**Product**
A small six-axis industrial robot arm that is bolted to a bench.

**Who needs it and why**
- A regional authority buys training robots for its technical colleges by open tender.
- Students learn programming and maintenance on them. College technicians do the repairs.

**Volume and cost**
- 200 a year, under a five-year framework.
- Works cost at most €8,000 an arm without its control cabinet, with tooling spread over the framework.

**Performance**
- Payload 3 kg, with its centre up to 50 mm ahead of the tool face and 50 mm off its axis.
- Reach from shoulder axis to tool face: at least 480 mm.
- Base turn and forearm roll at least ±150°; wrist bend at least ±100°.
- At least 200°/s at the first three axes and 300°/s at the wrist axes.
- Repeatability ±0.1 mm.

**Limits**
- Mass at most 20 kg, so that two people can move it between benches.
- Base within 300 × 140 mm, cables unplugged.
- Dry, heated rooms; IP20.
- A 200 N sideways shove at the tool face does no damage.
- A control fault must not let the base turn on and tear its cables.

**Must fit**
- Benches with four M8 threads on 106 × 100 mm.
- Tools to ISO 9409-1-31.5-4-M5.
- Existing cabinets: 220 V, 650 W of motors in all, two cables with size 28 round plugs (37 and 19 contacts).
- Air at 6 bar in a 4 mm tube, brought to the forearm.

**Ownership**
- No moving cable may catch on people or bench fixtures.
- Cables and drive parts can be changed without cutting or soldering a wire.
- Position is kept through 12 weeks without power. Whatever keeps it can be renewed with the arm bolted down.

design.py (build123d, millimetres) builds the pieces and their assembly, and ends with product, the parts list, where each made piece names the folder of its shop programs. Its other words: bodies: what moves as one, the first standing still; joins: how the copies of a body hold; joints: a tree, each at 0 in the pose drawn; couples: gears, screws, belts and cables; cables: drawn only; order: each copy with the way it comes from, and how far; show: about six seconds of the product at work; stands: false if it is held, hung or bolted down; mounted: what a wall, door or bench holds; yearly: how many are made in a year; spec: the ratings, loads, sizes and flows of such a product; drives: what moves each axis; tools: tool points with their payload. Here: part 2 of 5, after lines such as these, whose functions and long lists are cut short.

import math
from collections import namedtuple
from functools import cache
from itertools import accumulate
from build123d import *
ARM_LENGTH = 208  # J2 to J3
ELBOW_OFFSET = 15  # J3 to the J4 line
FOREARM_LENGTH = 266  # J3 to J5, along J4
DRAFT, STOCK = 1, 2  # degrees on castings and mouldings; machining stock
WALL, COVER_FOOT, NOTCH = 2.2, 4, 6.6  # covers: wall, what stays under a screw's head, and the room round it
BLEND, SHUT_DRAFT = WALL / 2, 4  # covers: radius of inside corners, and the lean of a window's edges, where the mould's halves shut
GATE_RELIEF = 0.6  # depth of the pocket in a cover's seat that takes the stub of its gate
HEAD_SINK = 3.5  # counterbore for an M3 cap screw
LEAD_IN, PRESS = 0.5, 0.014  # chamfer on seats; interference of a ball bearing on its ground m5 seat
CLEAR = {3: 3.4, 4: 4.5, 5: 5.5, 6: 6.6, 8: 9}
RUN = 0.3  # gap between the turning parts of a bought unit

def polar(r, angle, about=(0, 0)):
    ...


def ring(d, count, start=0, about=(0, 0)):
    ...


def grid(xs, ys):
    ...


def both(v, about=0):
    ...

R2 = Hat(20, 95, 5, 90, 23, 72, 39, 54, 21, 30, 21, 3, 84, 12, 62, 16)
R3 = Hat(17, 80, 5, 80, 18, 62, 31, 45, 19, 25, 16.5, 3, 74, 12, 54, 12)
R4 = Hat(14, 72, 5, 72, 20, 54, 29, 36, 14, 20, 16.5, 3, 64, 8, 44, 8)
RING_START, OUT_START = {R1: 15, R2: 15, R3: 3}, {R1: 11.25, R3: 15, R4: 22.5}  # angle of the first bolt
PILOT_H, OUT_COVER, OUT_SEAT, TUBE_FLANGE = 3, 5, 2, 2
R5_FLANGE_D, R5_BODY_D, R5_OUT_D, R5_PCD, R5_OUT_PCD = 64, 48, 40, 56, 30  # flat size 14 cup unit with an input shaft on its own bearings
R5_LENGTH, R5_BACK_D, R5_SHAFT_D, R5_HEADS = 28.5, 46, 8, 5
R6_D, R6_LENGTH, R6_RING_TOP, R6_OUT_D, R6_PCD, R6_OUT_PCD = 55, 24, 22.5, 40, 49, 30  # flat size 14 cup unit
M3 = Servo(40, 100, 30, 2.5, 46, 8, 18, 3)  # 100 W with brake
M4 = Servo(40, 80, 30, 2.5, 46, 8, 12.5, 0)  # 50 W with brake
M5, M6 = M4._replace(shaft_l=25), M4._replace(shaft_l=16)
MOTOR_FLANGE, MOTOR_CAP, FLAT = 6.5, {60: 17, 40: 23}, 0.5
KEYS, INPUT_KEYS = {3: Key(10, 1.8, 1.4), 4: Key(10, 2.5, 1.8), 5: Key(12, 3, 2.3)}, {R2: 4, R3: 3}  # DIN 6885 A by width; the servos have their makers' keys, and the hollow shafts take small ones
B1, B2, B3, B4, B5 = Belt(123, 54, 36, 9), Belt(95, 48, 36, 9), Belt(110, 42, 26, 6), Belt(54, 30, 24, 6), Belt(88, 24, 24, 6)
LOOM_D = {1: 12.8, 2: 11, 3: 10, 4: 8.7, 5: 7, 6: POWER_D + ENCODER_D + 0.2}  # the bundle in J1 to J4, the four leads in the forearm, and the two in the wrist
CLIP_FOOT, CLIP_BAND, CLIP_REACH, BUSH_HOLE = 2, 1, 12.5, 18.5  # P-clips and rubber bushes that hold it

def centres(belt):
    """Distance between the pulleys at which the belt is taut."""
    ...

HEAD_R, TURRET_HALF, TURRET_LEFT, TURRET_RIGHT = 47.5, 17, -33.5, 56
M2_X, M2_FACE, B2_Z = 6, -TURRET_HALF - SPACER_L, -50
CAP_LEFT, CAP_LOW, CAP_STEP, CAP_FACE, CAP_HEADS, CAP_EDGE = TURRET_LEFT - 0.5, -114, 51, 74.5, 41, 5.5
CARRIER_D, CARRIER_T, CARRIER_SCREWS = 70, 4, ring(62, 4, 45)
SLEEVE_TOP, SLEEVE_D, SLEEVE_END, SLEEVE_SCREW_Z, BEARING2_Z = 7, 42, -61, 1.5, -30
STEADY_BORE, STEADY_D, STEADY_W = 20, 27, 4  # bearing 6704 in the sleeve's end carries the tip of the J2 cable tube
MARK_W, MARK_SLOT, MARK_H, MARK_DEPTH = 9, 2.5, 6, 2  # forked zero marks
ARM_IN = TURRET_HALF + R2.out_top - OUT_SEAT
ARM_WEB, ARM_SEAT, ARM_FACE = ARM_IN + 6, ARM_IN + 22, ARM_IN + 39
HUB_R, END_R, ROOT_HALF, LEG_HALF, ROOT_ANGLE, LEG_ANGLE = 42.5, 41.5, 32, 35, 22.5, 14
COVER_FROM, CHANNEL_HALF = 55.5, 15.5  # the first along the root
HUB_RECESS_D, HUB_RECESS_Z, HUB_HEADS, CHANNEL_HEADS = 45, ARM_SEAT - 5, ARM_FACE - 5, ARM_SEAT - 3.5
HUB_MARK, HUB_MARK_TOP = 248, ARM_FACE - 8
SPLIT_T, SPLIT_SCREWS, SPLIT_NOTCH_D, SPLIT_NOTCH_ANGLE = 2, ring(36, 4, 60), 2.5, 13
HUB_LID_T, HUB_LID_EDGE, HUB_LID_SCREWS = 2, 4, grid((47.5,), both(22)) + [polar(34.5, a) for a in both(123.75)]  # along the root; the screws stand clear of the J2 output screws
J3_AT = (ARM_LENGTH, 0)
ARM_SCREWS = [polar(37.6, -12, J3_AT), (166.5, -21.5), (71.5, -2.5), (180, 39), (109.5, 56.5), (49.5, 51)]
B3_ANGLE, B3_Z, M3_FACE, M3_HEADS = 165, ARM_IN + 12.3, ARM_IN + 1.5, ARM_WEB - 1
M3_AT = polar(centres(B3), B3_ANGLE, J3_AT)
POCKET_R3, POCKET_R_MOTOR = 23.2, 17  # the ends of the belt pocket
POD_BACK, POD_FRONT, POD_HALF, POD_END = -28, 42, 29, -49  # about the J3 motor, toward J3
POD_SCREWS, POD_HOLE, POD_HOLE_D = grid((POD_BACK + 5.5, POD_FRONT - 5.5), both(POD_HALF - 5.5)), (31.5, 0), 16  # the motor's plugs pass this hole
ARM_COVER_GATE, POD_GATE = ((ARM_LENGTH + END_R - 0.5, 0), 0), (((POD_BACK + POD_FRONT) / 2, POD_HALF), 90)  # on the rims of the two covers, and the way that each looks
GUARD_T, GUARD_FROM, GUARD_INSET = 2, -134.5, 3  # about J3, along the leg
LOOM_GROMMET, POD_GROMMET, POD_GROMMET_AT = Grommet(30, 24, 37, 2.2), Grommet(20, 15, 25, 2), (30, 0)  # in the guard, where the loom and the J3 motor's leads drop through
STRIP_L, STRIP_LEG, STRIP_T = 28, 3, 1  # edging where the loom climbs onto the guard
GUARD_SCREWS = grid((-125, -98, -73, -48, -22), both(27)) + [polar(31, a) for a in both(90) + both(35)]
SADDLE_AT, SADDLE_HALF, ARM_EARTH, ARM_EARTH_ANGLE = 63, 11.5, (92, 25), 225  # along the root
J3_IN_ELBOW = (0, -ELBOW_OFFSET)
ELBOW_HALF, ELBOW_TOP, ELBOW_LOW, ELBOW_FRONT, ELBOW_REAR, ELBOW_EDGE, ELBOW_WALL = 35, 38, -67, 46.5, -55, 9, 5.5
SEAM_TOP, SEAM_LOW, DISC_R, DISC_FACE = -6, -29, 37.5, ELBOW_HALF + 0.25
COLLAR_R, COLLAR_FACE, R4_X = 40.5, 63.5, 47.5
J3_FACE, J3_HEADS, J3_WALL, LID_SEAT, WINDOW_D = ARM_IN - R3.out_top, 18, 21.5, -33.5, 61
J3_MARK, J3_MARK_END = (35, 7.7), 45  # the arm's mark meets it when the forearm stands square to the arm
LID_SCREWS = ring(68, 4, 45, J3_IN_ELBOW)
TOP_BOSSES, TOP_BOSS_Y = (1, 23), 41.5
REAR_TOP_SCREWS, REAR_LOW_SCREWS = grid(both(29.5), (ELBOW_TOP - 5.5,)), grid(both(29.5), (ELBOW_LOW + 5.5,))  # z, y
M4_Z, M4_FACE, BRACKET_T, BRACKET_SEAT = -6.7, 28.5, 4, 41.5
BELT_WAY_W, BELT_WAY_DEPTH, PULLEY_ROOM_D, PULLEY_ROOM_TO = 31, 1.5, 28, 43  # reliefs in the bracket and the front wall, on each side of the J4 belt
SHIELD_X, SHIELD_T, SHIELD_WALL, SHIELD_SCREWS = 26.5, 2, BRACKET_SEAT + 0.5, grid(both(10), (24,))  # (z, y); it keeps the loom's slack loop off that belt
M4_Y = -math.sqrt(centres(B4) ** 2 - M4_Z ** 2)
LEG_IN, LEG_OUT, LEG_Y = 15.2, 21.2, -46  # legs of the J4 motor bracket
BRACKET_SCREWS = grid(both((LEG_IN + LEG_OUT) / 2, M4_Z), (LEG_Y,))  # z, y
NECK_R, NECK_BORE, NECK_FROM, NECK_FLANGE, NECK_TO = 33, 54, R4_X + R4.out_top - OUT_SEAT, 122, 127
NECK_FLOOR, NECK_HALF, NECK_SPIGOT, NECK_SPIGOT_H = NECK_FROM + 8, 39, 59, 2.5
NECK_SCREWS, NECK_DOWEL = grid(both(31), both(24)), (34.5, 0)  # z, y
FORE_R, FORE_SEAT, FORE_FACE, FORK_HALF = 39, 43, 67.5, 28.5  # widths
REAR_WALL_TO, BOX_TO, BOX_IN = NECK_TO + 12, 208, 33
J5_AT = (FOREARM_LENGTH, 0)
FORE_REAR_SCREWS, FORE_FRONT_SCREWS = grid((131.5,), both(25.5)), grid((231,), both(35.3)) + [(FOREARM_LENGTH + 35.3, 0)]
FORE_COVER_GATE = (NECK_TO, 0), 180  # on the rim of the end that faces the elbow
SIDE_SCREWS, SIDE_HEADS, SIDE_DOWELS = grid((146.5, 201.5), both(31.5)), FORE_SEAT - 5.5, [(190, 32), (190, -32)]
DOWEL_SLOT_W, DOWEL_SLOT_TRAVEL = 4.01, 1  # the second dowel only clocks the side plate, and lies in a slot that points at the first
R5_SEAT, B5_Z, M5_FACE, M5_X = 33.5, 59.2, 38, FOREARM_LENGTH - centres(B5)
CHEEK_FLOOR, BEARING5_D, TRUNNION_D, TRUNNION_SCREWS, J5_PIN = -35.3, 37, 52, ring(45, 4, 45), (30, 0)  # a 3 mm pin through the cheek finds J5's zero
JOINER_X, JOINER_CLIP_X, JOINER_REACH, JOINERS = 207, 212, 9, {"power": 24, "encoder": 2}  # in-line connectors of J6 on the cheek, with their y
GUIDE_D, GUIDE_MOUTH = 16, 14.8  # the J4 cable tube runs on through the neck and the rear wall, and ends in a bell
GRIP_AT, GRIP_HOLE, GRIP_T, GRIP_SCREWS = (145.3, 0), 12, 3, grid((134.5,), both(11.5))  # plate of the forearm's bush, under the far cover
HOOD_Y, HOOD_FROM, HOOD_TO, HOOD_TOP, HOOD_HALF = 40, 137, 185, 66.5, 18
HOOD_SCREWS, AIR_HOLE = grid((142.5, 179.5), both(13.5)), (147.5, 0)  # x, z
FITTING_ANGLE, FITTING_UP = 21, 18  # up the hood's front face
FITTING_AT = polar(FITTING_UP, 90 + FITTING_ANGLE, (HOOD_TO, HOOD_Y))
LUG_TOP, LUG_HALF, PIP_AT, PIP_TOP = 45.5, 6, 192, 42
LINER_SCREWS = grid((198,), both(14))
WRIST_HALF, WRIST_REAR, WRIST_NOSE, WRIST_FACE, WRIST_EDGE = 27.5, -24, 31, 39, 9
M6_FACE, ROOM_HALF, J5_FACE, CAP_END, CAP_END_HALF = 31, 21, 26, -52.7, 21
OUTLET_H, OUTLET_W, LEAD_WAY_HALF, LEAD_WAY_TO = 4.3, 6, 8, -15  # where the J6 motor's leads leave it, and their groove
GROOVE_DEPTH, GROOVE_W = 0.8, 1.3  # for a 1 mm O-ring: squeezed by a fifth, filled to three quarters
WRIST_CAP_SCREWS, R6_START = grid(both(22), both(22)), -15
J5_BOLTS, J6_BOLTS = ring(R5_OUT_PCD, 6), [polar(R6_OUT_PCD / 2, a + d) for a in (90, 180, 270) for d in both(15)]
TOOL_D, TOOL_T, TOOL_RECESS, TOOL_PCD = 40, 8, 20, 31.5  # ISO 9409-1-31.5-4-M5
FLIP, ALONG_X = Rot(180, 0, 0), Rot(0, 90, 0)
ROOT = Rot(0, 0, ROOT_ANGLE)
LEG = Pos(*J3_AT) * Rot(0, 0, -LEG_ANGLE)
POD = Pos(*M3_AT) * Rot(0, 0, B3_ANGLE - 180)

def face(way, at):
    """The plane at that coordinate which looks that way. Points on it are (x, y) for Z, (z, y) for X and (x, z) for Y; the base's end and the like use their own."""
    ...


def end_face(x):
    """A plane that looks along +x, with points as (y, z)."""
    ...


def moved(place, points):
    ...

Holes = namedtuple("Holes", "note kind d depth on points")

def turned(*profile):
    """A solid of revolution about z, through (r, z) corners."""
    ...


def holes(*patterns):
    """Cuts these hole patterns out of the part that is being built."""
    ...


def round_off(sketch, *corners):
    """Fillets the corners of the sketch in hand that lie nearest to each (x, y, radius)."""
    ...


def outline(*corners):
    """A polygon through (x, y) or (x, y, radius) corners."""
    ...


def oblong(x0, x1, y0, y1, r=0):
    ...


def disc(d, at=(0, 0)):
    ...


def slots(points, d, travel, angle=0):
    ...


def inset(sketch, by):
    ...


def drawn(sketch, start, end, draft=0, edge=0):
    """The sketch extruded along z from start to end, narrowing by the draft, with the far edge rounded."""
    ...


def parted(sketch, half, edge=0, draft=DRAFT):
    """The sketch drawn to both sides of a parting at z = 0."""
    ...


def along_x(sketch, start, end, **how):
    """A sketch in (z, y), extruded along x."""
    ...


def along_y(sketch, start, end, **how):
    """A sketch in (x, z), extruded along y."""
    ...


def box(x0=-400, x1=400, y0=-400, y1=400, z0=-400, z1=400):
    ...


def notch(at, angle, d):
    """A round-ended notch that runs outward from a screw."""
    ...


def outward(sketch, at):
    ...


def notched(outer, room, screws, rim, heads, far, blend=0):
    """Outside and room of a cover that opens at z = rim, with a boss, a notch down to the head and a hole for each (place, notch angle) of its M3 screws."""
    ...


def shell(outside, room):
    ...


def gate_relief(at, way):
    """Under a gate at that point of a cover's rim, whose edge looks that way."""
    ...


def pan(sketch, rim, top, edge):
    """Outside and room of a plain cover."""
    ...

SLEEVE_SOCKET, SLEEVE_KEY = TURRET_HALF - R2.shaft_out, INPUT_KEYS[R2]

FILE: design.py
STEADY_Z = SLEEVE_END + STEADY_W  # the shoulder of the outer ring
SLEEVE_PROFILE = [(R2.shaft_d / 2 + 0.5, SLEEVE_TOP), (SLEEVE_D / 2 - 0.5, SLEEVE_TOP), (SLEEVE_D / 2, SLEEVE_TOP - 0.5), (SLEEVE_D / 2, -7), (16.5, -11.5), (16.5, BEARING2_Z), (15 + PRESS / 2, BEARING2_Z),
                  (15 + PRESS / 2, BEARING2_Z - 7.5), (14.99, BEARING2_Z - 8), (14.99, SLEEVE_END + 0.5), (14.5, SLEEVE_END),
                  (STEADY_D / 2 + 0.3, SLEEVE_END), ((STEADY_D - PRESS) / 2, SLEEVE_END + 0.3), ((STEADY_D - PRESS) / 2, STEADY_Z), (12.3, STEADY_Z), (12.3, STEADY_Z + 0.5), (R2.bore / 2, STEADY_Z + 0.5),
                  (R2.bore / 2, SLEEVE_SOCKET), (R2.shaft_d / 2, SLEEVE_SOCKET), (R2.shaft_d / 2, SLEEVE_TOP - 0.5)]
SLEEVE_HOLES = [Holes("first set screw", "tap through", 4, 6.5, end_face(SLEEVE_D / 2), [(0, SLEEVE_SCREW_Z)]),
                Holes("second set screw", "tap through", 4, 6.5, face("+Y", SLEEVE_D / 2), [(0, SLEEVE_SCREW_Z)])]


def key_outline(width, at=(0, 0)):
    return slots([at], width, KEYS[width].length - width)


def key_place(shaft_d, width, z):
    """The floor of a keyway, on the -x side of a shaft along z."""
    return Pos(KEYS[width].in_shaft - shaft_d / 2, 0, z) * Rot(0, -90, 0)


def cut_keyway(shaft_d, width, z):
    add(drawn(key_outline(width), 0, width).moved(key_place(shaft_d, width, z)), mode=Mode.SUBTRACT)


def socket_keyway():
    """Milled from the socket's mouth, so its back is round."""
    reach = R2.shaft_d / 2 + KEYS[SLEEVE_KEY].in_hub
    return slots([(3 - reach, 0)], SLEEVE_KEY, 6)


def make_input_sleeve():
    with BuildPart() as sleeve:
        add(turned(*SLEEVE_PROFILE))
        add(drawn(socket_keyway(), SLEEVE_SOCKET, SLEEVE_TOP), mode=Mode.SUBTRACT)
        cut_keyway(R2.shaft_d, SLEEVE_KEY, B2_Z)
        holes(*SLEEVE_HOLES)
    return sleeve.part


CARRIER_SEAT = -TURRET_HALF - BEARING2_Z + 7.5  # floor of the H7 seat in which bearing 6806 floats
CARRIER_PROFILE = [(21.5, -PILOT_H), (R2.pilot_d / 2 - 0.52, -PILOT_H), (R2.pilot_d / 2 - 0.02, 0.5 - PILOT_H), (R2.pilot_d / 2 - 0.02, 0), (CARRIER_D / 2, 0), (CARRIER_D / 2, CARRIER_T), (25, CARRIER_T),
                   (25, CARRIER_SEAT + 1.5), (24.5, CARRIER_SEAT + 2), (19.5, CARRIER_SEAT + 2), (19.5, CARRIER_SEAT), (21, CARRIER_SEAT), (21, CARRIER_SEAT - 8), (21.2, CARRIER_SEAT - 9), (21.2, 0.3 - PILOT_H)]
CARRIER_HOLES = [Holes("screws", "drill", CLEAR[4], CARRIER_T, face("-Z", 0), CARRIER_SCREWS)]


def make_bearing_carrier():
    with BuildPart() as carrier:
        add(turned(*CARRIER_PROFILE))
        holes(*CARRIER_HOLES)
    return carrier.part


# ================================================================ upper arm
def knee(side):
    """Where the root's edge meets the long leg's; side 1 is the outer."""
    a, b = polar(side * ROOT_HALF, ROOT_ANGLE + 90), polar(side * LEG_HALF, 90 - LEG_ANGLE, J3_AT)
    up, down = math.tan(math.radians(ROOT_ANGLE)), -math.tan(math.radians(LEG_ANGLE))
    x = (b[1] - a[1] + up * a[0] - down * b[0]) / (up - down)
    return x, a[1] + up * (x - a[0])


@cache
def arm_outline():
    root = [polar(s * ROOT_HALF, ROOT_ANGLE + 90) for s in (-1, 1)]
    leg = [polar(s * LEG_HALF, 90 - LEG_ANGLE, J3_AT) for s in (-1, 1)]
    with BuildSketch() as arm:
        add(outline(root[0], (*knee(-1), 60), leg[0], leg[1], (*knee(1), 36), root[1]))
        add([disc(2 * HUB_R), disc(2 * END_R, J3_AT)])
        round_off(arm, *[(*polar(28, ROOT_ANGLE, p), 25) for p in root], *[(*polar(-22, -LEG_ANGLE, p), 32) for p in leg])
    return arm.sketch


def beyond_hub(start):
    return oblong(start, 400, -200, 200).moved(ROOT)


def belt_pocket(by=0):
    """No wider than the belt needs, so that deep rims stand beside it."""
    lean = 90 - math.degrees(math.asin((POCKET_R3 - POCKET_R_MOTOR) / centres(B3)))
    ends = (J3_AT, POCKET_R3 - by), (M3_AT, POCKET_R_MOTOR - by)
    with BuildSketch() as pocket:
        add([disc(2 * r, at) for at, r in ends])
        add(outline(*[polar(r, B3_ANGLE + lean, at) for at, r in ends], *[polar(r, B3_ANGLE - lean, at) for at, r in ends[::-1]]))
    return pocket.sketch


@cache
def arm_casting():
    sole = ARM_IN - STOCK
    with BuildPart() as arm:
        add(drawn(arm_outline(), sole, ARM_FACE, DRAFT, 3))
        add(drawn(oblong(38, HUB_R + MARK_H + 0.5, -MARK_W / 2 - 0.4, MARK_W / 2 + 0.4, 1.5), sole, HUB_MARK_TOP, DRAFT).moved(Rot(0, 0, HUB_MARK)))  # zero mark
        add(drawn(beyond_hub(COVER_FROM + 1.5), ARM_FACE + 1, ARM_SEAT + STOCK, 2), mode=Mode.SUBTRACT)  # step for the cover
        add(drawn(belt_pocket(STOCK), ARM_SEAT + STOCK + 0.1, ARM_WEB + STOCK, 2, 3), mode=Mode.SUBTRACT)
    return arm.part


def arm_channel():
    return oblong(0, COVER_FROM + 12, -CHANNEL_HALF, CHANNEL_HALF).moved(ROOT)


def motor_slots(at, angle):
    """Slots for the pilot and the four screws of a 40 frame servo."""
    return slots([at], M4.pilot_d + 0.1, 2.5, angle), slots(ring(M4.pcd, 4, 45 + angle, at), CLEAR[3], 2.5, angle)


def arm_screw_seats():
    return slots(ring(M3.pcd, 4, 45 + B3_ANGLE, M3_AT), 6.5, 2.5, B3_ANGLE)


def motor_seat():
    return oblong(-23, 23, -21.5, 21.5, 5.5)


def arm_mark_slot():
    return slots([polar(HUB_R + 7, HUB_MARK)], MARK_SLOT, 8, HUB_MARK)


def arm_end_mark():
    """A flute in the rim at J3."""
    x = J3_MARK[1] + ELBOW_OFFSET
    return slots([(ARM_LENGTH + x, -math.sqrt((END_R + 0.5) ** 2 - x ** 2) - 2)], MARK_SLOT, 4, 90)


def arm_mark_relief():
    """Under the mark, where the turret's cap passes."""
    return disc(50, polar(HUB_R + 10, HUB_MARK)) - disc(2 * HUB_R + 0.3)


def strip_relief():
    """Room for the lower leg of the guard's edging."""
    return oblong(GUARD_FROM - STRIP_T - 1.5, GUARD_FROM + STRIP_LEG + 1.5, *both(STRIP_L / 2 + 2), 3.2).moved(LEG)


TUBE_SEAT = HUB_RECESS_Z - TUBE_FLANGE
J2_BOLTS, J3_RING = ring(R2.out_pcd, R2.out_n), ring(R3.ring_pcd, R3.ring_n, RING_START[R3])
SADDLE_SCREWS = moved(ROOT, grid((SADDLE_AT,), both(SADDLE_HALF)))
ARM_HOLES = [
    Holes("recess for the cable plate and the tube's flange", "sink", HUB_RECESS_D, ARM_FACE - TUBE_SEAT, face("+Z", ARM_FACE), [(0, 0)]),
    Holes("pilot of the cable tube", "ream through", STEADY_BORE, TUBE_SEAT - ARM_IN, face("+Z", TUBE_SEAT), [(0, 0)]),
    Holes("heads of the J2 output screws", "sink", 6.5, ARM_FACE - HUB_HEADS, face("+Z", ARM_FACE), J2_BOLTS[3:]),
    Holes("heads in the channel", "sink", 6.5, ARM_SEAT - CHANNEL_HEADS, face("+Z", ARM_SEAT), J2_BOLTS[:3]),
    Holes("J2 output screws", "drill", CLEAR[3], HUB_HEADS - ARM_IN, face("-Z", ARM_IN), J2_BOLTS),
    Holes("cable plate screws", "tap", 3, 7, face("+Z", TUBE_SEAT), SPLIT_SCREWS),
    Holes("shoulder lid screws", "tap", 3, 7, face("+Z", ARM_FACE), moved(ROOT, HUB_LID_SCREWS)),
    Holes("cover, saddle and spare clamp screws", "tap", 3, 7, face("+Z", ARM_SEAT), ARM_SCREWS + SADDLE_SCREWS + moved(ROOT, grid((39.5,), both(SADDLE_HALF)))),
    Holes("guard and earth screws", "tap", 4, 9.2, face("+Z", ARM_SEAT), moved(LEG, GUARD_SCREWS) + moved(ROOT, [ARM_EARTH])),
    Holes("J2 output seat", "seat", R2.out_d, OUT_SEAT, face("-Z", ARM_IN), [(0, 0)]),
    Holes("J3 pilot", "bore", R3.pilot_d, ARM_WEB - ARM_IN, face("-Z", ARM_IN), [J3_AT]),
    Holes("J3 ring screws", "tap", 3, 9.2, face("-Z", ARM_IN), moved(Pos(*J3_AT), J3_RING)),
    Holes("motor cover screws", "tap", 3, 7, face("-Z", ARM_IN), moved(POD, POD_SCREWS)),
    Holes("motor leads", "drill", POD_HOLE_D, ARM_WEB - ARM_IN, face("-Z", ARM_IN), moved(POD, [POD_HOLE])),
]


def make_upper_arm():
    with BuildPart() as arm:
        add(arm_casting())
        add(box(z1=ARM_IN), mode=Mode.SUBTRACT)
        add([drawn(s, ARM_SEAT, ARM_FACE + 1) for s in (beyond_hub(COVER_FROM), arm_channel())], mode=Mode.SUBTRACT)
        add([drawn(belt_pocket(), ARM_WEB, ARM_FACE), drawn(strip_relief(), ARM_SEAT - STRIP_T - 0.3, ARM_FACE)], mode=Mode.SUBTRACT)
        add(drawn(motor_seat().moved(POD), ARM_IN, M3_FACE), mode=Mode.SUBTRACT)
        add([drawn(s, ARM_IN, ARM_WEB) for s in motor_slots(M3_AT, B3_ANGLE)] + [drawn(arm_screw_seats(), M3_HEADS, ARM_FACE)], mode=Mode.SUBTRACT)
        add([drawn(arm_mark_slot(), ARM_IN, ARM_FACE), drawn(arm_mark_relief(), ARM_IN, CAP_FACE + 1.5), drawn(arm_end_mark(), ARM_IN, ARM_IN + MARK_H)], mode=Mode.SUBTRACT)
        add([drawn(gate_relief(*ARM_COVER_GATE), ARM_SEAT - GATE_RELIEF, ARM_SEAT), drawn(gate_relief(*POD_GATE).moved(POD), ARM_IN, ARM_IN + GATE_RELIEF)], mode=Mode.SUBTRACT)
        holes(*ARM_HOLES)
    return arm.part


ARM_COVER_HEADS = ARM_SEAT + 7


def arm_cover_form():
    (outer, room), start = pan(inset(arm_outline(), 0.35) & beyond_hub(COVER_FROM - 15), ARM_SEAT, ARM_FACE, 8), COVER_FROM + 0.2
    outer_end, room_end = [drawn(beyond_hub(x), ARM_SEAT - 2, ARM_FACE + 1, DRAFT) for x in (start, start + WALL)]
    return notched(outer & outer_end, room & room_end, [(p, outward(arm_outline(), p)) for p in ARM_SCREWS], ARM_SEAT, ARM_COVER_HEADS, ARM_FACE + 1)


def arm_cover_window():
    """The leads pass."""
    return drawn(oblong(COVER_FROM - 3, COVER_FROM + WALL + 2, -9.3, 9.3).moved(ROOT), ARM_SEAT - 1, ARM_FACE - WALL, SHUT_DRAFT)


def make_arm_cover():
    with BuildPart() as cover:
        add(shell(*arm_cover_form()))
        add(arm_cover_window(), mode=Mode.SUBTRACT)
    return cover.part


def split_plate_outline():
    with BuildSketch() as half:
        Circle(HUB_RECESS_D / 2 - 0.3)
        Circle(8.5, mode=Mode.SUBTRACT)
        add(oblong(-30, 30, -30, 0.3), mode=Mode.SUBTRACT)
        add(oblong(-14, 14, -1, 1), mode=Mode.SUBTRACT)  # the slit widens toward the leads
        add(disc(SPLIT_NOTCH_D, polar(HUB_RECESS_D / 2 - 0.8, SPLIT_NOTCH_ANGLE)), mode=Mode.SUBTRACT)  # to lift it out by
        with Locations(*SPLIT_SCREWS[:2]):
            Circle(CLEAR[3] / 2, mode=Mode.SUBTRACT)
    return half.sketch


def make_shoulder_cable_plate():
    with BuildPart() as plate:
        extrude(split_plate_outline(), amount=SPLIT_T)
    return plate.part


def shoulder_lid_outline():
    """It covers the hub's face up to the arm cover, and so the channel and the recess in which the leads lie."""
    r, half = HUB_R - HUB_LID_EDGE, ROOT_HALF - HUB_LID_EDGE
    with BuildSketch() as lid:
        add([disc(2 * r), oblong(0, COVER_FROM, -half, half, 4)])
        round_off(lid, *[(math.sqrt(r ** 2 - half ** 2), s * half, 25) for s in (-1, 1)])
        add([disc(CLEAR[3], p) for p in HUB_LID_SCREWS], mode=Mode.SUBTRACT)
    return lid.sketch


def make_shoulder_lid():
    with BuildPart() as lid:
        extrude(shoulder_lid_outline(), amount=HUB_LID_T)
    return lid.part


SADDLE_FOOT, SADDLE_WALL, SADDLE_GRIP = 4, 2, 0.3


def make_cable_saddle():
    """Its arch is a little lower than the bundle, so its screws press the leads onto the arm."""
    def arch(r):
        return disc(2 * r, (LOOM_D[2] / 2 - SADDLE_GRIP, 0)) + oblong(-10, LOOM_D[2] / 2 - SADDLE_GRIP, -r, r)

    with BuildPart() as saddle:
        add(along_x(oblong(0, SADDLE_FOOT, -SADDLE_HALF - 3.5, SADDLE_HALF + 3.5) + arch(LOOM_D[2] / 2 + SADDLE_WALL), -4, 4))
        add([along_x(arch(LOOM_D[2] / 2), -5, 5), box(z1=0)], mode=Mode.SUBTRACT)
        with Locations(*grid((0,), both(SADDLE_HALF))):
            Hole(CLEAR[3] / 2)
    return saddle.part


def guard_outline():
    """A steel lid that closes the belt pocket into a box, and keeps the loom off the belt."""
    back, motor = LEG.inverse(), LEG.inverse() * POD
    with BuildSketch() as guard:
        add(inset(arm_outline(), GUARD_INSET).moved(back))
        add(oblong(GUARD_FROM, 100, -100, 100), mode=Mode.INTERSECT)
        add([notch(p, outward(arm_outline(), p), NOTCH + 5).moved(back) for p in ARM_SCREWS], mode=Mode.SUBTRACT)  # the cover's bosses
        add([disc(LOOM_GROMMET.hole), disc(POD_GROMMET.hole, POD_GROMMET_AT).moved(motor)], mode=Mode.SUBTRACT)  # the loom and the motor's leads drop through
        add([disc(5.5, p) for p in moved(motor, ring(M3.pcd, 4, 45))], mode=Mode.SUBTRACT)  # a key reaches the motor's screws
        add([disc(CLEAR[4], p) for p in GUARD_SCREWS], mode=Mode.SUBTRACT)
    return guard.sketch


def make_belt_guard():
    with BuildPart() as guard:
        extrude(guard_outline(), amount=GUARD_T)
    return guard.part


def j3_cover_form():
    outer, room = pan(oblong(POD_BACK, POD_FRONT, -POD_HALF, POD_HALF, 10.5), ARM_IN, POD_END, 7)
    return notched(outer, room, zip(POD_SCREWS, (225, 135, -45, 45)), ARM_IN, ARM_IN - COVER_FOOT, POD_END - 1)


def make_j3_motor_cover():
    return shell(*j3_cover_form())


# ================================================================ elbow
def elbow_section(by, corner, deeper=0):
    """Across the elbow, in (z, y), with draft to both sides."""
    half, lean = ELBOW_HALF - by, ELBOW_HALF * math.tan(math.radians(DRAFT))
    top, low = ELBOW_TOP - by, ELBOW_LOW + by - deeper
    return outline((0, low - lean), (half, low, corner + deeper), (half, top, corner), (0, top + lean), (-half, top, corner), (-half, low, corner + deeper))


@cache
def elbow_outside():
    side = outline((SEAM_TOP - STOCK, 50), (SEAM_TOP - STOCK, 0), (SEAM_LOW - STOCK, -20), (SEAM_LOW - STOCK, -80), (ELBOW_FRONT + 1.5, -80), (ELBOW_FRONT + 1.5, 50))
    front = COLLAR_FACE + STOCK
    collar = turned((0, 42), (COLLAR_R - 7, 42), (COLLAR_R, 45), (COLLAR_R, front + 1), (0, front + 1)).moved(ALONG_X)
    with BuildPart() as elbow:
        add(along_x(elbow_section(0, ELBOW_EDGE), -40, 60) & parted(side, 40))
        add(parted(disc(2 * DISC_R + 1, J3_IN_ELBOW), DISC_FACE))
        add(collar & parted(oblong(30, front, -60, 60), 45))
        add(parted(outline((43.5, -43.5, 2), (front - 0.5, -43.5), (front - 0.5, 42.5), (43.5, 42.5, 3)), 7, 1))  # zero marks
        for x in TOP_BOSSES:
            add(along_y(disc(10, (x, 0)), ELBOW_TOP - 2, TOP_BOSS_Y + 1))
    return elbow.part


def bracket_pads():  # in (z, y)
    return [slots([(z, LEG_Y + 1)], 14, 9, 90) for z in (-20.8, 8.8)]


@cache
def elbow_core():
    with BuildPart() as core:
        add(along_x(elbow_section(ELBOW_WALL, 7, 1), -62, BRACKET_SEAT + 0.5))  # deeper where the J4 motor slides
        add([drawn(disc(2 * DISC_R, J3_IN_ELBOW), ELBOW_HALF, J3_HEADS - 0.5), box(z0=J3_WALL)], mode=Mode.SUBTRACT)  # boss of J3, and the thick side that ties it to the walls
        add([along_x(pad, BRACKET_SEAT - 1.6, 50) for pad in bracket_pads()], mode=Mode.SUBTRACT)
        add(turned((0, 35), (R4.pilot_d / 2 - 2, 35), (R4.pilot_d / 2 - 2, R4_X + STOCK), (R4.ring_d / 2 - 1.5, R4_X + STOCK), (R4.ring_d / 2 - 1.5, 88), (0, 90)).moved(ALONG_X))
    return core.part


def bracket_slots(d):  # in (z, y)
    return slots(BRACKET_SCREWS, d, 2.5, 90)


def bracket_seats():  # in (z, y)
    return [slots([(z, LEG_Y + 1)], 16.4, 10.4, 90) for z in (-20.8, 8.8)]


def pulley_room():  # in (z, y)
    return slots([(M4_Z, M4_Y)], PULLEY_ROOM_D, 2.5, 90)


def elbow_mark_slot():
    return slots([((J3_MARK[0] + J3_MARK_END) / 2, J3_MARK[1])], MARK_SLOT, J3_MARK_END - J3_MARK[0] - MARK_SLOT)


J3_BOLTS, J4_RING = ring(R3.out_pcd, R3.out_n, OUT_START[R3]), ring(R4.ring_pcd, R4.ring_n)
ELBOW_HOLES = [
    Holes("room for the J3 ring", "sink", R3.ring_d + 7, DISC_FACE - ELBOW_HALF + 3, face("+Z", DISC_FACE), [J3_IN_ELBOW]),
    Holes("J3 output seat", "seat", R3.out_d, ELBOW_HALF - 3 - J3_FACE, face("+Z", ELBOW_HALF - 3), [J3_IN_ELBOW]),
    Holes("bush for the leads", "drill", BUSH_HOLE, 6, face("+Z", J3_FACE), [J3_IN_ELBOW]),
    Holes("J3 output screws", "drill", CLEAR[3], 6, face("+Z", J3_FACE), moved(Pos(*J3_IN_ELBOW), J3_BOLTS)),
    Holes("seat of the lid", "sink", 2 * DISC_R + 3, DISC_FACE + LID_SEAT, face("-Z", -DISC_FACE), [J3_IN_ELBOW]),
    Holes("window", "sink", WINDOW_D, 4.5, face("-Z", LID_SEAT), [J3_IN_ELBOW]),
    Holes("seats of the J3 output screws", "sink", 6.2, 1, face("-Z", J3_HEADS - 1), moved(Pos(*J3_IN_ELBOW), J3_BOLTS)),
    Holes("lid screws", "tap through", 3, 4.2, face("-Z", LID_SEAT), LID_SCREWS),
    Holes("room for the J4 ring", "sink", R4.ring_d + 1, COLLAR_FACE - R4_X, face("+X", COLLAR_FACE), [(0, 0)]),
    Holes("J4 pilot", "bore", R4.pilot_d, 6, face("+X", R4_X), [(0, 0)]),
    Holes("J4 ring screws", "tap", 3, 7.2, face("+X", R4_X), J4_RING),
    Holes("belt shield screws", "tap through", 3, R4_X - SHIELD_WALL + 0.5, face("+X", R4_X), SHIELD_SCREWS),
    Holes("upper cover screws", "tap", 3, 7, face("-X", SEAM_TOP), REAR_TOP_SCREWS),
    Holes("lower cover screws", "tap", 3, 7, face("-X", SEAM_LOW), REAR_LOW_SCREWS),
    Holes("accessory threads", "tap", 4, 5, face("+Y", TOP_BOSS_Y), grid(TOP_BOSSES, (0,))),
]
SEAT_TOP_Y, SEAT_LOW_Y = 23.5, -41  # the cover's seats end here, beside the disc

def make_elbow_housing():
    with BuildPart() as elbow:
        add(elbow_outside())
        add(elbow_core(), mode=Mode.SUBTRACT)
        add([box(x0=COLLAR_FACE), box(x1=SEAM_TOP, y0=SEAT_TOP_Y), box(x1=SEAM_LOW, y1=SEAT_LOW_Y), box(x1=35, y0=TOP_BOSS_Y)], mode=Mode.SUBTRACT)
        add([along_x(seat, 30, BRACKET_SEAT) for seat in bracket_seats()] + [along_x(pulley_room(), 30, PULLEY_ROOM_TO)], mode=Mode.SUBTRACT)
        add([along_x(bracket_slots(7), ELBOW_FRONT, 50), along_x(bracket_slots(CLEAR[3]), 40, 50)], mode=Mode.SUBTRACT)
        add(drawn(elbow_mark_slot(), ELBOW_HALF - MARK_DEPTH, COLLAR_R), mode=Mode.SUBTRACT)
        holes(*ELBOW_HOLES)
    return elbow.part


REAR_HEADS = 6


def make_elbow_rear_cover():
    side = outline((20, ELBOW_TOP), (ELBOW_REAR, ELBOW_TOP, 48), (ELBOW_REAR, ELBOW_LOW, 16), (20, ELBOW_LOW))
    with BuildPart() as room:
        add(parted(inset(side, WALL), ELBOW_HALF - WALL, ELBOW_EDGE - WALL, 0))
        for screws, way in (REAR_TOP_SCREWS, 1), (REAR_LOW_SCREWS, -1):
            add([along_x(notch(p, way * (45 if p[0] > 0 else 135), 10), -70, 30) for p in screws], mode=Mode.SUBTRACT)
    with BuildPart() as cover:
        add(parted(side, ELBOW_HALF, ELBOW_EDGE, 0))
        add(room.part, mode=Mode.SUBTRACT)
        add([box(x0=SEAM_TOP), box(x0=SEAM_LOW, y1=-ELBOW_OFFSET)], mode=Mode.SUBTRACT)
        add([box(x0=SEAM_TOP - STOCK - 0.5, y1=SEAT_TOP_Y + 0.5), box(x0=SEAM_LOW - STOCK - 0.5, y0=SEAT_LOW_Y - 0.5, y1=-ELBOW_OFFSET)], mode=Mode.SUBTRACT)
        add(drawn(disc(2 * DISC_R + 2.4, J3_IN_ELBOW), -40, 40), mode=Mode.SUBTRACT)  # round the discs
        add(drawn(disc(R3.ring_d + 2, J3_IN_ELBOW), ELBOW_HALF - 3, 40), mode=Mode.SUBTRACT)  # round the J3 ring
        for screws, seat, way in (REAR_TOP_SCREWS, SEAM_TOP, 1), (REAR_LOW_SCREWS, SEAM_LOW, -1):
            add([along_x(notch(p, way * (45 if p[0] > 0 else 135), 6.6), -70, seat - REAR_HEADS) for p in screws], mode=Mode.SUBTRACT)
            add([along_x(disc(CLEAR[3], p), -70, 0) for p in screws], mode=Mode.SUBTRACT)
    return cover.part


LID_T = 3


def make_elbow_side_lid():
    with BuildPart() as lid:
        add(drawn(disc(2 * DISC_R + 1.5), 0, LID_T, edge=1))
        add(drawn(disc(56), LID_T, LID_T + 2, 45))
        add(drawn(disc(WINDOW_D - 0.8), 0, -2))
        add(drawn(disc(WINDOW_D - 5), -2.1, 2.2, 45), mode=Mode.SUBTRACT)
        with Locations(*moved(Pos(0, ELBOW_OFFSET), LID_SCREWS)):
            Hole(CLEAR[3] / 2)
    return lid.part


BRACKET_LEG, M4_SCREWS = BRACKET_SEAT - M4_FACE, ring(M4.pcd, 2, 45)  # the pair that the belt passes clear of
BRACKET_HOLES = [
    Holes("motor pilot", "bore", M4.pilot_d, BRACKET_T, face("-Z", 0), [(0, 0)]),
    Holes("motor screws", "drill", CLEAR[3], BRACKET_T, face("+Z", BRACKET_T), M4_SCREWS),
    Holes("leg screws", "tap", 3, 8, face("+Z", BRACKET_LEG), grid(both((LEG_IN + LEG_OUT) / 2), (LEG_Y - M4_Y,))),
]


def bracket_outline():
    return oblong(-LEG_OUT, LEG_OUT, -20, 20, 7)


def bracket_legs():
    return [oblong(*sorted((s * LEG_IN, s * LEG_OUT)), *both(5.5, LEG_Y - M4_Y)) for s in (-1, 1)]


def belt_way():
    """Under both spans, from the motor toward J4."""
    return oblong(5, 45, *both(BELT_WAY_W / 2), 3.5).moved(Rot(0, 0, math.degrees(math.atan2(-M4_Y, M4_Z))))


def make_j4_motor_bracket():
    with BuildPart() as bracket:
        extrude(bracket_outline(), amount=BRACKET_T)
        add(drawn(belt_way(), BRACKET_T - BELT_WAY_DEPTH, BRACKET_T), mode=Mode.SUBTRACT)
        for leg in bracket_legs():
            extrude(leg, amount=BRACKET_LEG)
        holes(*BRACKET_HOLES)
    return bracket.part


def make_elbow_belt_shield():
    with BuildPart() as shield:
        add(along_x(oblong(-28, 14.5, M4_Y + M4.frame / 2 + 1.7, 31, 6), SHIELD_X, SHIELD_X + SHIELD_T))
        add([along_x(disc(9, p), SHIELD_X, SHIELD_WALL) for p in SHIELD_SCREWS])
        add([along_x(disc(CLEAR[3], p), SHIELD_X, SHIELD_WALL) for p in SHIELD_SCREWS], mode=Mode.SUBTRACT)
        add(along_x(disc(R4.bore + 1), SHIELD_X, SHIELD_WALL), mode=Mode.SUBTRACT)  # the J4 cable tube passes
    return shield.part


# ================================================================ neck and forearm
@cache
def neck_outside():
    rear, front = NECK_FROM - STOCK, NECK_TO + NECK_SPIGOT_H + STOCK
    rib = outline((NECK_FROM - 1, 0, 7), (100, -17, 40), (124, -18.5), (124, 18.5), (100, 17, 40))
    slope = along_y(outline((70, -NECK_R - 0.5), (124, -NECK_HALF), (124, NECK_HALF), (70, NECK_R + 0.5)), -30, 30)
    with BuildPart() as neck:
        add(along_x(disc(2 * NECK_R), rear - 1, 124) & parted(oblong(rear - 0.5, 130, -50, 50), 45))
        add(parted(inset(rib, -1), 45, draft=1.5) & slope)  # ribs that flare to the flange
        flange = outline((0, -NECK_R - 0.6), (NECK_HALF, -NECK_R, 8), (NECK_HALF, NECK_R, 8), (0, NECK_R + 0.6), (-NECK_HALF, NECK_R, 8), (-NECK_HALF, -NECK_R, 8))
        add(along_x(flange, 115, 140) & parted(oblong(NECK_FLANGE - 2.2, front, -50, 50), 45))
        add(parted(oblong(rear + 0.5, 81.5, 25, 43, 1), LUG_HALF))  # zero mark
        add(parted(oblong(NECK_FLANGE + 0.5, front - 2, 25, LUG_TOP, 1), LUG_HALF))
    return neck.part


def neck_core():
    return turned((0, 52), (10, 52), (10, NECK_FLOOR + 0.5), (NECK_BORE / 2 - 3, NECK_FLOOR + 0.5), (NECK_BORE / 2 - 0.5, NECK_FLOOR + 3), (NECK_BORE / 2 - 0.5, 155), (0, 155)).moved(ALONG_X)


J4_BOLTS = ring(R4.out_pcd, R4.out_n, OUT_START[R4])
NECK_HOLES = [
    Holes("J4 output seat", "seat", R4.out_d, OUT_SEAT, face("-X", NECK_FROM), [(0, 0)]),
    Holes("J4 output screws", "drill", CLEAR[3], 10, face("-X", NECK_FROM), J4_BOLTS),
    Holes("seats of the forearm screws", "sink", 11, 2.5, face("-X", NECK_FLANGE - 2.5), NECK_SCREWS),
    Holes("seats of the J4 output screws", "sink", 6.5, 3, face("+X", NECK_FLOOR + 3), J4_BOLTS),
    Holes("forearm screws", "drill", CLEAR[6], 5, face("+X", NECK_TO), NECK_SCREWS),
    Holes("dowel", "ream", 4, 5, face("+X", NECK_TO), [NECK_DOWEL]),
]


def make_neck():
    with BuildPart() as neck:
        add(neck_outside())
        add([neck_core(), box(x1=NECK_FROM), box(x0=NECK_TO + NECK_SPIGOT_H)], mode=Mode.SUBTRACT)
        add(along_x(disc(120) - disc(NECK_SPIGOT - 0.04), NECK_TO, 140), mode=Mode.SUBTRACT)
        holes(*NECK_HOLES)
    return neck.part


def forearm_outline(rear, corner, r=FORE_R):
    with BuildSketch() as plan:
        add(outline((rear, -r, corner), (FOREARM_LENGTH, -r), (FOREARM_LENGTH, r), (rear, r, corner)))
        add(disc(2 * r, J5_AT))
    return plan.sketch


def forearm_window(front, wider=0):
    """The room between the walls, with the bosses of the side plate's screws."""
    boss, wall = 26.5 + wider, BOX_IN + wider
    upper = [(front, boss, 5), (184 + wider, boss, 4 - wider), (181 + wider / 2, wall, 4 + wider), (156 - wider / 2, wall, 4 + wider), (153 - wider, boss, 4 - wider), (REAR_WALL_TO - wider, boss, 4 + wider)]
    return outline(*[(x, -y, r) for x, y, r in upper[::-1]], *upper)


@cache
def forearm_casting():
    far, near, cheek = -FORE_SEAT - STOCK, FORE_SEAT + STOCK, -FORK_HALF + STOCK
    plan = forearm_outline(NECK_TO - STOCK - 1, 9, FORE_R + 0.7)
    pad = outline((NECK_TO - 2.4, 30), (PIP_AT + 7, 30), (PIP_AT + 7, PIP_TOP + 2), (139, PIP_TOP + 2), (136, LUG_TOP + 2), (NECK_TO - 2.4, LUG_TOP + 2))
    with BuildPart() as frame:
        add([drawn(plan, cheek, near, DRAFT), drawn(plan, cheek, far, DRAFT)])
        add([drawn(pad, cheek, HOOD_HALF + 2, DRAFT), drawn(pad, cheek, cheek - 3, DRAFT)])  # pad for the hood and the zero mark
        add(drawn(oblong(BOX_TO + 1, 400, -60, 60), near + 1, cheek, DRAFT), mode=Mode.SUBTRACT)  # fork
        add(drawn(oblong(REAR_WALL_TO + 1.5, 400, -60, 60), near + 1, FORK_HALF + STOCK, 2), mode=Mode.SUBTRACT)  # step for the side plate
        add(drawn(forearm_window(230, 1), near + 1, cheek, DRAFT), mode=Mode.SUBTRACT)
        add(drawn(forearm_window(BOX_TO - 8), far - 1, cheek + 0.01, 1.5), mode=Mode.SUBTRACT)
    return frame.part


def cheek_face():
    return oblong(BOX_TO + 3, 340, -70, 70)


def hood_seat():  # in (x, z)
    return oblong(115, 210, -36, 30)


def hood_islands():  # in (x, z), with their heights
    return [(oblong(115, 135.5, -LUG_HALF, LUG_HALF), LUG_TOP), (disc(9, (PIP_AT, 0)), PIP_TOP)]


JOINER_SCREWS = [(JOINER_CLIP_X, y - JOINER_REACH) for y in JOINERS.values()]
FRAME_HOLES = [
    Holes("room for the trunnion's flange", "sink", TRUNNION_D + 1.4, -FORK_HALF - CHEEK_FLOOR, face("+Z", -FORK_HALF), [J5_AT]),
    Holes("floating seat of bearing 6805", "bore", BEARING5_D, FORE_SEAT + CHEEK_FLOOR, face("+Z", CHEEK_FLOOR), [J5_AT]),
    Holes("J5 zero pin", "ream through", 3, FORE_SEAT - FORK_HALF, face("-Z", -FORE_SEAT), moved(Pos(*J5_AT), [J5_PIN])),
    Holes("clip and bush plate screws", "tap", 3, 7, face("-Z", -FORE_SEAT), JOINER_SCREWS + GRIP_SCREWS),
    Holes("far cover screws", "tap", 3, 6, face("-Z", -FORE_SEAT), FORE_REAR_SCREWS + FORE_FRONT_SCREWS),
    Holes("near cover screws", "tap", 3, 6, face("+Z", FORE_SEAT), FORE_REAR_SCREWS),
    Holes("side plate screws", "tap", 5, 13, face("+Z", FORK_HALF), SIDE_SCREWS),
    Holes("side plate dowels", "ream", 4, 6, face("+Z", FORK_HALF), SIDE_DOWELS),
    Holes("neck pilot", "seat", NECK_SPIGOT, 3, face("-X", NECK_TO), [(0, 0)]),
    Holes("cable tube", "drill", GUIDE_D, 10, face("-X", NECK_TO + 3), [(0, 0)]),
    Holes("ways to the J4 output screws", "drill", 7, 11, face("-X", NECK_TO + 3), J4_BOLTS),
    Holes("neck screws", "tap", 6, 15, face("-X", NECK_TO), NECK_SCREWS),
    Holes("neck dowel", "ream", 4, 5.5, face("-X", NECK_TO), [NECK_DOWEL]),
    Holes("hood screws", "tap", 3, 6, face("+Y", HOOD_Y), HOOD_SCREWS),
    Holes("air tube", "drill", 10, 14, face("+Y", HOOD_Y), [AIR_HOLE]),
]


def make_forearm_frame():
    with BuildPart() as frame:
        add(forearm_casting())
        add([box(x1=NECK_TO), box(z1=-FORE_SEAT), box(z0=FORE_SEAT), box(x0=REAR_WALL_TO, z0=FORK_HALF)], mode=Mode.SUBTRACT)
        add(drawn(cheek_face(), -FORK_HALF, 50), mode=Mode.SUBTRACT)
        add(along_y(hood_seat() - [s for s, _ in hood_islands()], HOOD_Y, 60), mode=Mode.SUBTRACT)
        add([along_y(s, top, 60) for s, top in hood_islands()], mode=Mode.SUBTRACT)
        add([drawn(gate_relief(*FORE_COVER_GATE), side * FORE_SEAT, side * (FORE_SEAT - GATE_RELIEF)) for side in (1, -1)], mode=Mode.SUBTRACT)
        holes(*FRAME_HOLES)
    return frame.part


def bush_plate_blank():
    x, y = GRIP_SCREWS[1]
    with BuildSketch() as blank:
        add(oblong(x - 4, GRIP_AT[0] + GRIP_HOLE / 2 + 4, *both(y + 4), 4))
        add([disc(GRIP_HOLE, GRIP_AT), *[disc(CLEAR[3], p) for p in GRIP_SCREWS]], mode=Mode.SUBTRACT)
    return blank.sketch


def make_bush_plate():
    with BuildPart() as plate:
        extrude(bush_plate_blank(), amount=GRIP_T)
    return plate.part


def side_plate_outline():
    return forearm_outline(REAR_WALL_TO + 0.3, 0, FORE_R - 0.2)


def side_plate_pocket():
    return oblong(205, 228, -27, 27, 6.5)


def dowel_slot():
    return slots(SIDE_DOWELS[1:], DOWEL_SLOT_W, DOWEL_SLOT_TRAVEL, 90)


J5_RING = ring(R5_PCD, 8, 22.5)
SIDE_T = FORE_SEAT - FORK_HALF
SIDE_HOLES = [
    Holes("room for the J5 flange", "sink", R5_FLANGE_D + 0.4, FORE_SEAT - R5_SEAT, face("+Z", FORE_SEAT), [J5_AT]),
    Holes("J5 pilot", "bore", R5_BODY_D, R5_SEAT - FORK_HALF, face("+Z", R5_SEAT), [J5_AT]),
    Holes("J5 ring screws", "tap through", 3, R5_SEAT - FORK_HALF, face("+Z", R5_SEAT), moved(Pos(*J5_AT), J5_RING)),
    Holes("screw heads", "sink", 9.5, FORE_SEAT - SIDE_HEADS, face("+Z", FORE_SEAT), SIDE_SCREWS),
    Holes("screws", "drill", CLEAR[5], SIDE_T, face("+Z", FORE_SEAT), SIDE_SCREWS),
    Holes("cover screws", "tap", 3, 6, face("+Z", FORE_SEAT), FORE_FRONT_SCREWS),
    Holes("dowel", "ream through", 4, SIDE_T, face("+Z", FORE_SEAT), SIDE_DOWELS[:1]),
    Holes("liner screws", "tap", 3, 7, face("-Z", FORK_HALF), LINER_SCREWS),
]


def make_forearm_side_plate():
    with BuildPart() as plate:
        add(drawn(side_plate_outline(), FORK_HALF, FORE_SEAT))
        add(drawn(motor_seat().moved(Pos(M5_X, 0)), FORK_HALF, M5_FACE), mode=Mode.SUBTRACT)
        add([drawn(s, M5_FACE, FORE_SEAT) for s in motor_slots((M5_X, 0), 0)], mode=Mode.SUBTRACT)
        add([drawn(side_plate_pocket(), R5_SEAT, FORE_SEAT), drawn(dowel_slot(), FORK_HALF, FORE_SEAT)], mode=Mode.SUBTRACT)
        holes(*SIDE_HOLES)
    return plate.part


FORE_COVER_HEADS = FORE_SEAT + 7


def forearm_cover_form():
    plan = forearm_outline(NECK_TO, 11)
    return notched(*pan(plan, FORE_SEAT, FORE_FACE, 10), [(p, outward(plan, p)) for p in FORE_REAR_SCREWS + FORE_FRONT_SCREWS], FORE_SEAT, FORE_COVER_HEADS, FORE_FACE + 1)


def make_forearm_cover():
    return shell(*forearm_cover_form())


LINER_FOOT = 3


def make_fork_liner():
    with BuildPart() as liner:
        add(box(BOX_TO - 3, BOX_TO, -25, 25, -FORK_HALF + STOCK + 1.2, FORK_HALF))  # clear of the cast faces
        add(box(194, BOX_TO - 1, -20, 20, FORK_HALF - LINER_FOOT, FORK_HALF))
        for y in (-20, -1.2, 17.6):  # ribs
            add(along_y(outline((195, FORK_HALF - 1), (BOX_TO - 2, FORK_HALF - 1), (BOX_TO - 2, -15)), y, y + 2.4))
        with Locations(*[(*p, FORK_HALF) for p in LINER_SCREWS]):
            Hole(CLEAR[3] / 2, LINER_FOOT)
    return liner.part


HOOD_HEADS, HOOD_FRONT_WALL = HOOD_Y + 5, 3
FITTING = Pos(*FITTING_AT) * Rot(0, 0, FITTING_ANGLE) * ALONG_X


def make_hood():
    def side(wall):
        low, peak = polar(-12, 90 + FITTING_ANGLE, (HOOD_TO, HOOD_Y)), polar((HOOD_TOP + 3.5 - HOOD_Y) / math.cos(math.radians(FITTING_ANGLE)), 90 + FITTING_ANGLE, (HOOD_TO, HOOD_Y))
        shape = outline((HOOD_FROM, low[1]), low, (*peak, 6.5), (HOOD_FROM, HOOD_Y + 9, 9))
        return inset(shape, wall) if wall else shape

    with BuildPart() as room:
        add(parted(side(HOOD_FRONT_WALL), HOOD_HALF - HOOD_FRONT_WALL, 2.5, 0))
        add([along_y(notch(p, math.copysign(90, p[1]), 10), 20, 80) for p in HOOD_SCREWS], mode=Mode.SUBTRACT)
    with BuildPart() as hood:
        add(parted(side(0), HOOD_HALF, 5.5, 0))
        add([room.part, box(y1=HOOD_Y)], mode=Mode.SUBTRACT)
        add([along_y(notch(p, (135 if p[0] < FITTING_AT[0] else 45) * math.copysign(1, p[1]), 6.6), HOOD_HEADS, 80) for p in HOOD_SCREWS], mode=Mode.SUBTRACT)
        add([along_y(disc(CLEAR[3], p), 20, 80) for p in HOOD_SCREWS], mode=Mode.SUBTRACT)
        add(drawn(disc(8.4), -5, 1).moved(FITTING), mode=Mode.SUBTRACT)
    return hood.part


# ================================================================ wrist
def wrist_section():
    return oblong(*both(WRIST_HALF), *both(WRIST_HALF), WRIST_EDGE)


def wrist_room():
    return oblong(*both(ROOM_HALF), *both(ROOM_HALF), 6.5)


def lead_way():  # in (z, y)
    return oblong(-M6.frame / 2 - OUTLET_H - 0.7, 0, *both(LEAD_WAY_HALF), 3.5)


J6_RING, M6_SCREWS = ring(R6_PCD, 6, R6_START), ring(M4.pcd, 2, -45)  # in (z, y)
WRIST_HOLES = [
    Holes("J5 output seat", "seat", R5_OUT_D, WRIST_HALF - J5_FACE, face("+Z", WRIST_HALF), [(0, 0)]),
    Holes("J5 output screws", "drill", CLEAR[3], J5_FACE - ROOM_HALF, face("+Z", J5_FACE), J5_BOLTS),
    Holes("pilot of the trunnion", "bore", BEARING5_D, WRIST_HALF - ROOM_HALF + 2, face("-Z", -WRIST_HALF), [(0, 0)]),
    Holes("trunnion screws", "tap through", 3, WRIST_HALF - ROOM_HALF + 1.5, face("-Z", -WRIST_HALF), TRUNNION_SCREWS),
    Holes("J5 zero pin", "ream", 3, 3.5, face("-Z", -WRIST_HALF), [J5_PIN]),
    Holes("heads of the J5 output screws", "sink", 6, 3.5, face("-Z", ROOM_HALF - 0.5), J5_BOLTS),
    Holes("pilot of motor and reducer", "bore", M4.pilot_d, WRIST_FACE - M6_FACE, face("+X", WRIST_FACE), [(0, 0)]),
    Holes("seat of the motor's O-ring", "sink", M4.pilot_d + 2 * GROOVE_W, GROOVE_DEPTH, face("-X", M6_FACE), [(0, 0)]),
    Holes("heads of the motor screws", "sink", 6, HEAD_SINK, face("+X", WRIST_FACE), M6_SCREWS),
    Holes("motor screws", "drill", CLEAR[3], WRIST_FACE - M6_FACE, face("+X", WRIST_FACE), M6_SCREWS),
    Holes("J6 ring screws", "tap", 3, 9.2, face("+X", WRIST_FACE), J6_RING),
    Holes("cap screws", "tap", 3, 7, face("-X", WRIST_REAR), WRIST_CAP_SCREWS),
]


def make_wrist_housing():
    with BuildPart() as wrist:
        add(along_x(wrist_section(), WRIST_REAR, WRIST_NOSE + 2))
        add(along_x(disc(R6_D - 0.4), WRIST_NOSE, WRIST_FACE))
        add([along_x(wrist_room(), WRIST_REAR, M6_FACE), along_x(lead_way(), WRIST_REAR, LEAD_WAY_TO)], mode=Mode.SUBTRACT)
        holes(*WRIST_HOLES)
    return wrist.part


def make_wrist_cap():
    half, length = WRIST_HALF - 0.3, WRIST_REAR - CAP_END
    side = outline((-20, -half), (10, -half, 30), (length, -CAP_END_HALF, 9.5), (length, CAP_END_HALF, 9.5), (10, half, 30), (-20, half))  # in (z, y); it narrows to stay within the fork
    outer, room = [parted(s.mirror(Plane.YZ), half - wall, WRIST_EDGE - wall, 0).moved(ALONG_X) for s, wall in ((side, 0), (inset(side, WALL), WALL))]
    return shell(*notched(outer - box(z1=0), room, zip(WRIST_CAP_SCREWS, (225, 135, -45, 45)), 0, COVER_FOOT, length + 1))


TRUNNION_T, TRUNNION_PILOT, TRUNNION_BORE, BEARING5_Z = 4, 2, 19, 0.5 - CHEEK_FLOOR - WRIST_HALF  # from the wrist's side
TRUNNION_END = BEARING5_Z + 7
TRUNNION_PROFILE = [(TRUNNION_BORE / 2 + 2, -TRUNNION_PILOT), (BEARING5_D / 2 - 0.52, -TRUNNION_PILOT), (BEARING5_D / 2 - 0.02, 0.5 - TRUNNION_PILOT), (BEARING5_D / 2 - 0.02, 0), (TRUNNION_D / 2, 0), (TRUNNION_D / 2, TRUNNION_T),
                    (14.2, TRUNNION_T), (14.2, BEARING5_Z), (12.5 + PRESS / 2, BEARING5_Z), (12.5 + PRESS / 2, TRUNNION_END - 0.5), (12, TRUNNION_END), (TRUNNION_BORE / 2, TRUNNION_END), (TRUNNION_BORE / 2, 2 - TRUNNION_PILOT)]
TRUNNION_HOLES = [Holes("screws", "drill", CLEAR[3], TRUNNION_T, face("+Z", TRUNNION_T), TRUNNION_SCREWS)]


def make_trunnion():
    with BuildPart() as trunnion:
        add(turned(*TRUNNION_PROFILE))
        holes(*TRUNNION_HOLES)
    return trunnion.part


TOOL_PROFILE = [(TOOL_RECESS / 2 + 0.5, 0), (TOOL_D / 2, 0), (TOOL_D / 2, TOOL_T - 0.5), (TOOL_D / 2 - 0.5, TOOL_T), (TOOL_RECESS / 2 + 0.5, TOOL_T), (TOOL_RECESS / 2, TOOL_T - 0.5), (TOOL_RECESS / 2, 0.5)]
TOOL_HOLES = [
    Holes("tool screws", "tap through", 5, TOOL_T, face("+Z", TOOL_T), ring(TOOL_PCD, 4, 45)),
    Holes("tool dowel", "ream through", 5, TOOL_T, face("+Z", TOOL_T), [(TOOL_PCD / 2, 0)]),
    Holes("screw heads", "sink", 6, HEAD_SINK, face("+Z", TOOL_T), J6_BOLTS),
    Holes("screws", "drill", CLEAR[3], TOOL_T, face("+Z", TOOL_T), J6_BOLTS),
]


def make_tool_flange():  # ISO 9409-1-31.5-4-M5
    with BuildPart() as flange:
        add(turned(*TOOL_PROFILE))
        holes(*TOOL_HOLES)
    return flange.part


# ================================================================ bought units
def tube(inside, outside, z0, z1):
    return turned((inside / 2, z0), (outside / 2, z0), (outside / 2, z1), (inside / 2, z1))


def plain_holes(points, d, z0, z1):
    """Cuts holes along z out of the part that is being built."""
    with Locations(*[(*p, (z0 + z1) / 2) for p in points]):
        Cylinder(d / 2, z1 - z0, mode=Mode.SUBTRACT)


CUP_WALL = 0.5


def tooth_circle(unit):
    return unit.size * 2.54


def make_input_cover(unit):
    with BuildPart() as cover:
        inner, pilot = unit.shaft_d / 2 + RUN, unit.pilot_d / 2 - 0.01
        add(turned((inner, -PILOT_H), (pilot - 0.5, -PILOT_H), (pilot, 0.5 - PILOT_H), (pilot, 0), (unit.flange_d / 2, 0), (unit.flange_d / 2, unit.flange_t - 0.5), (unit.flange_d / 2 - 0.5, unit.flange_t), (inner, unit.flange_t)))
        plain_holes(ring(unit.ring_pcd, unit.ring_n), CLEAR[unit.m], 0, unit.flange_t)
    return cover.part


def make_flexspline(unit):
    """The hat-shaped flexspline with the outer ring of the crossed roller bearing."""
    cup, brim, out, top = tooth_circle(unit) / 2, unit.flange_t, unit.out_d / 2 + RUN, unit.out_top - OUT_COVER - 2
    with BuildPart() as hat:
        add(turned((cup - CUP_WALL, brim), (unit.ring_d / 2, brim), (unit.ring_d / 2, unit.ring_top - 0.5), (unit.ring_d / 2 - 0.5, unit.ring_top), (out, unit.ring_top), (out, brim + 1), (cup, brim + 1), (cup, top), (cup - CUP_WALL, top)))
        plain_holes(ring(unit.ring_pcd, unit.ring_n), CLEAR[unit.m], 0, unit.ring_top)
    return hat.part


def make_circular_spline(unit):
    """The circular spline with the inner ring of the crossed roller bearing."""
    top = unit.out_top - OUT_COVER
    with BuildPart() as spline:
        add(tube(tooth_circle(unit) + 2 * RUN, unit.out_d - 0.02, unit.flange_t + 1 + RUN, top))
        plain_holes(ring(unit.out_pcd, unit.out_n), unit.m, top - 10, top)
    return spline.part


def make_output_cover(unit):
    top, out, inner, seat = unit.out_top, unit.out_d / 2 - 0.01, unit.shaft_d / 2 + RUN, unit.shaft_d / 2 + 3
    with BuildPart() as cover:
        add(turned((inner, top - OUT_COVER), (out, top - OUT_COVER), (out, top - 0.5), (out - 0.5, top), (seat, top), (seat, top - TUBE_FLANGE), (inner, top - TUBE_FLANGE)))
        plain_holes(ring(unit.out_pcd, unit.out_n), CLEAR[unit.m], 0, top)
    return cover.part


def key_level(end, width):
    """Middle of a key that stops 1 short of a shaft's end."""
    return end - math.copysign(1 + KEYS[width].length / 2, end)


def make_key(width):
    with BuildPart() as key:
        extrude(key_outline(width), amount=width)
    return key.part


def make_wave_generator(unit):
    """The wave generator on its hollow shaft, which has a keyway, or a flat for a set screw."""
    top = unit.out_top - OUT_COVER - 2.5
    with BuildPart() as shaft:
        add(tube(unit.bore, unit.shaft_d - 0.02, -unit.shaft_out, unit.out_top - TUBE_FLANGE - 0.5))
        add(tube(unit.bore + 2, tooth_circle(unit) - 2 * (CUP_WALL + RUN), top - 7, top))
        if unit in INPUT_KEYS:
            cut_keyway(unit.shaft_d, INPUT_KEYS[unit], key_level(-unit.shaft_out, INPUT_KEYS[unit]))
        else:
            add(box(x0=unit.shaft_d / 2 - FLAT, z1=-PILOT_H - 1), mode=Mode.SUBTRACT)
    return shaft.part


R5_FLANGE_T, R5_OUT_TOP, R5_SHAFT_END = FORE_SEAT - R5_SEAT, R5_SEAT - J5_FACE, R5_SEAT - M5_FACE - M5.shaft_l
R5_BACK, R5_GEAR, R5_RACE = R5_OUT_TOP - R5_LENGTH, -13, -2  # the input's bearings lie behind the gear, the crossed rollers before it
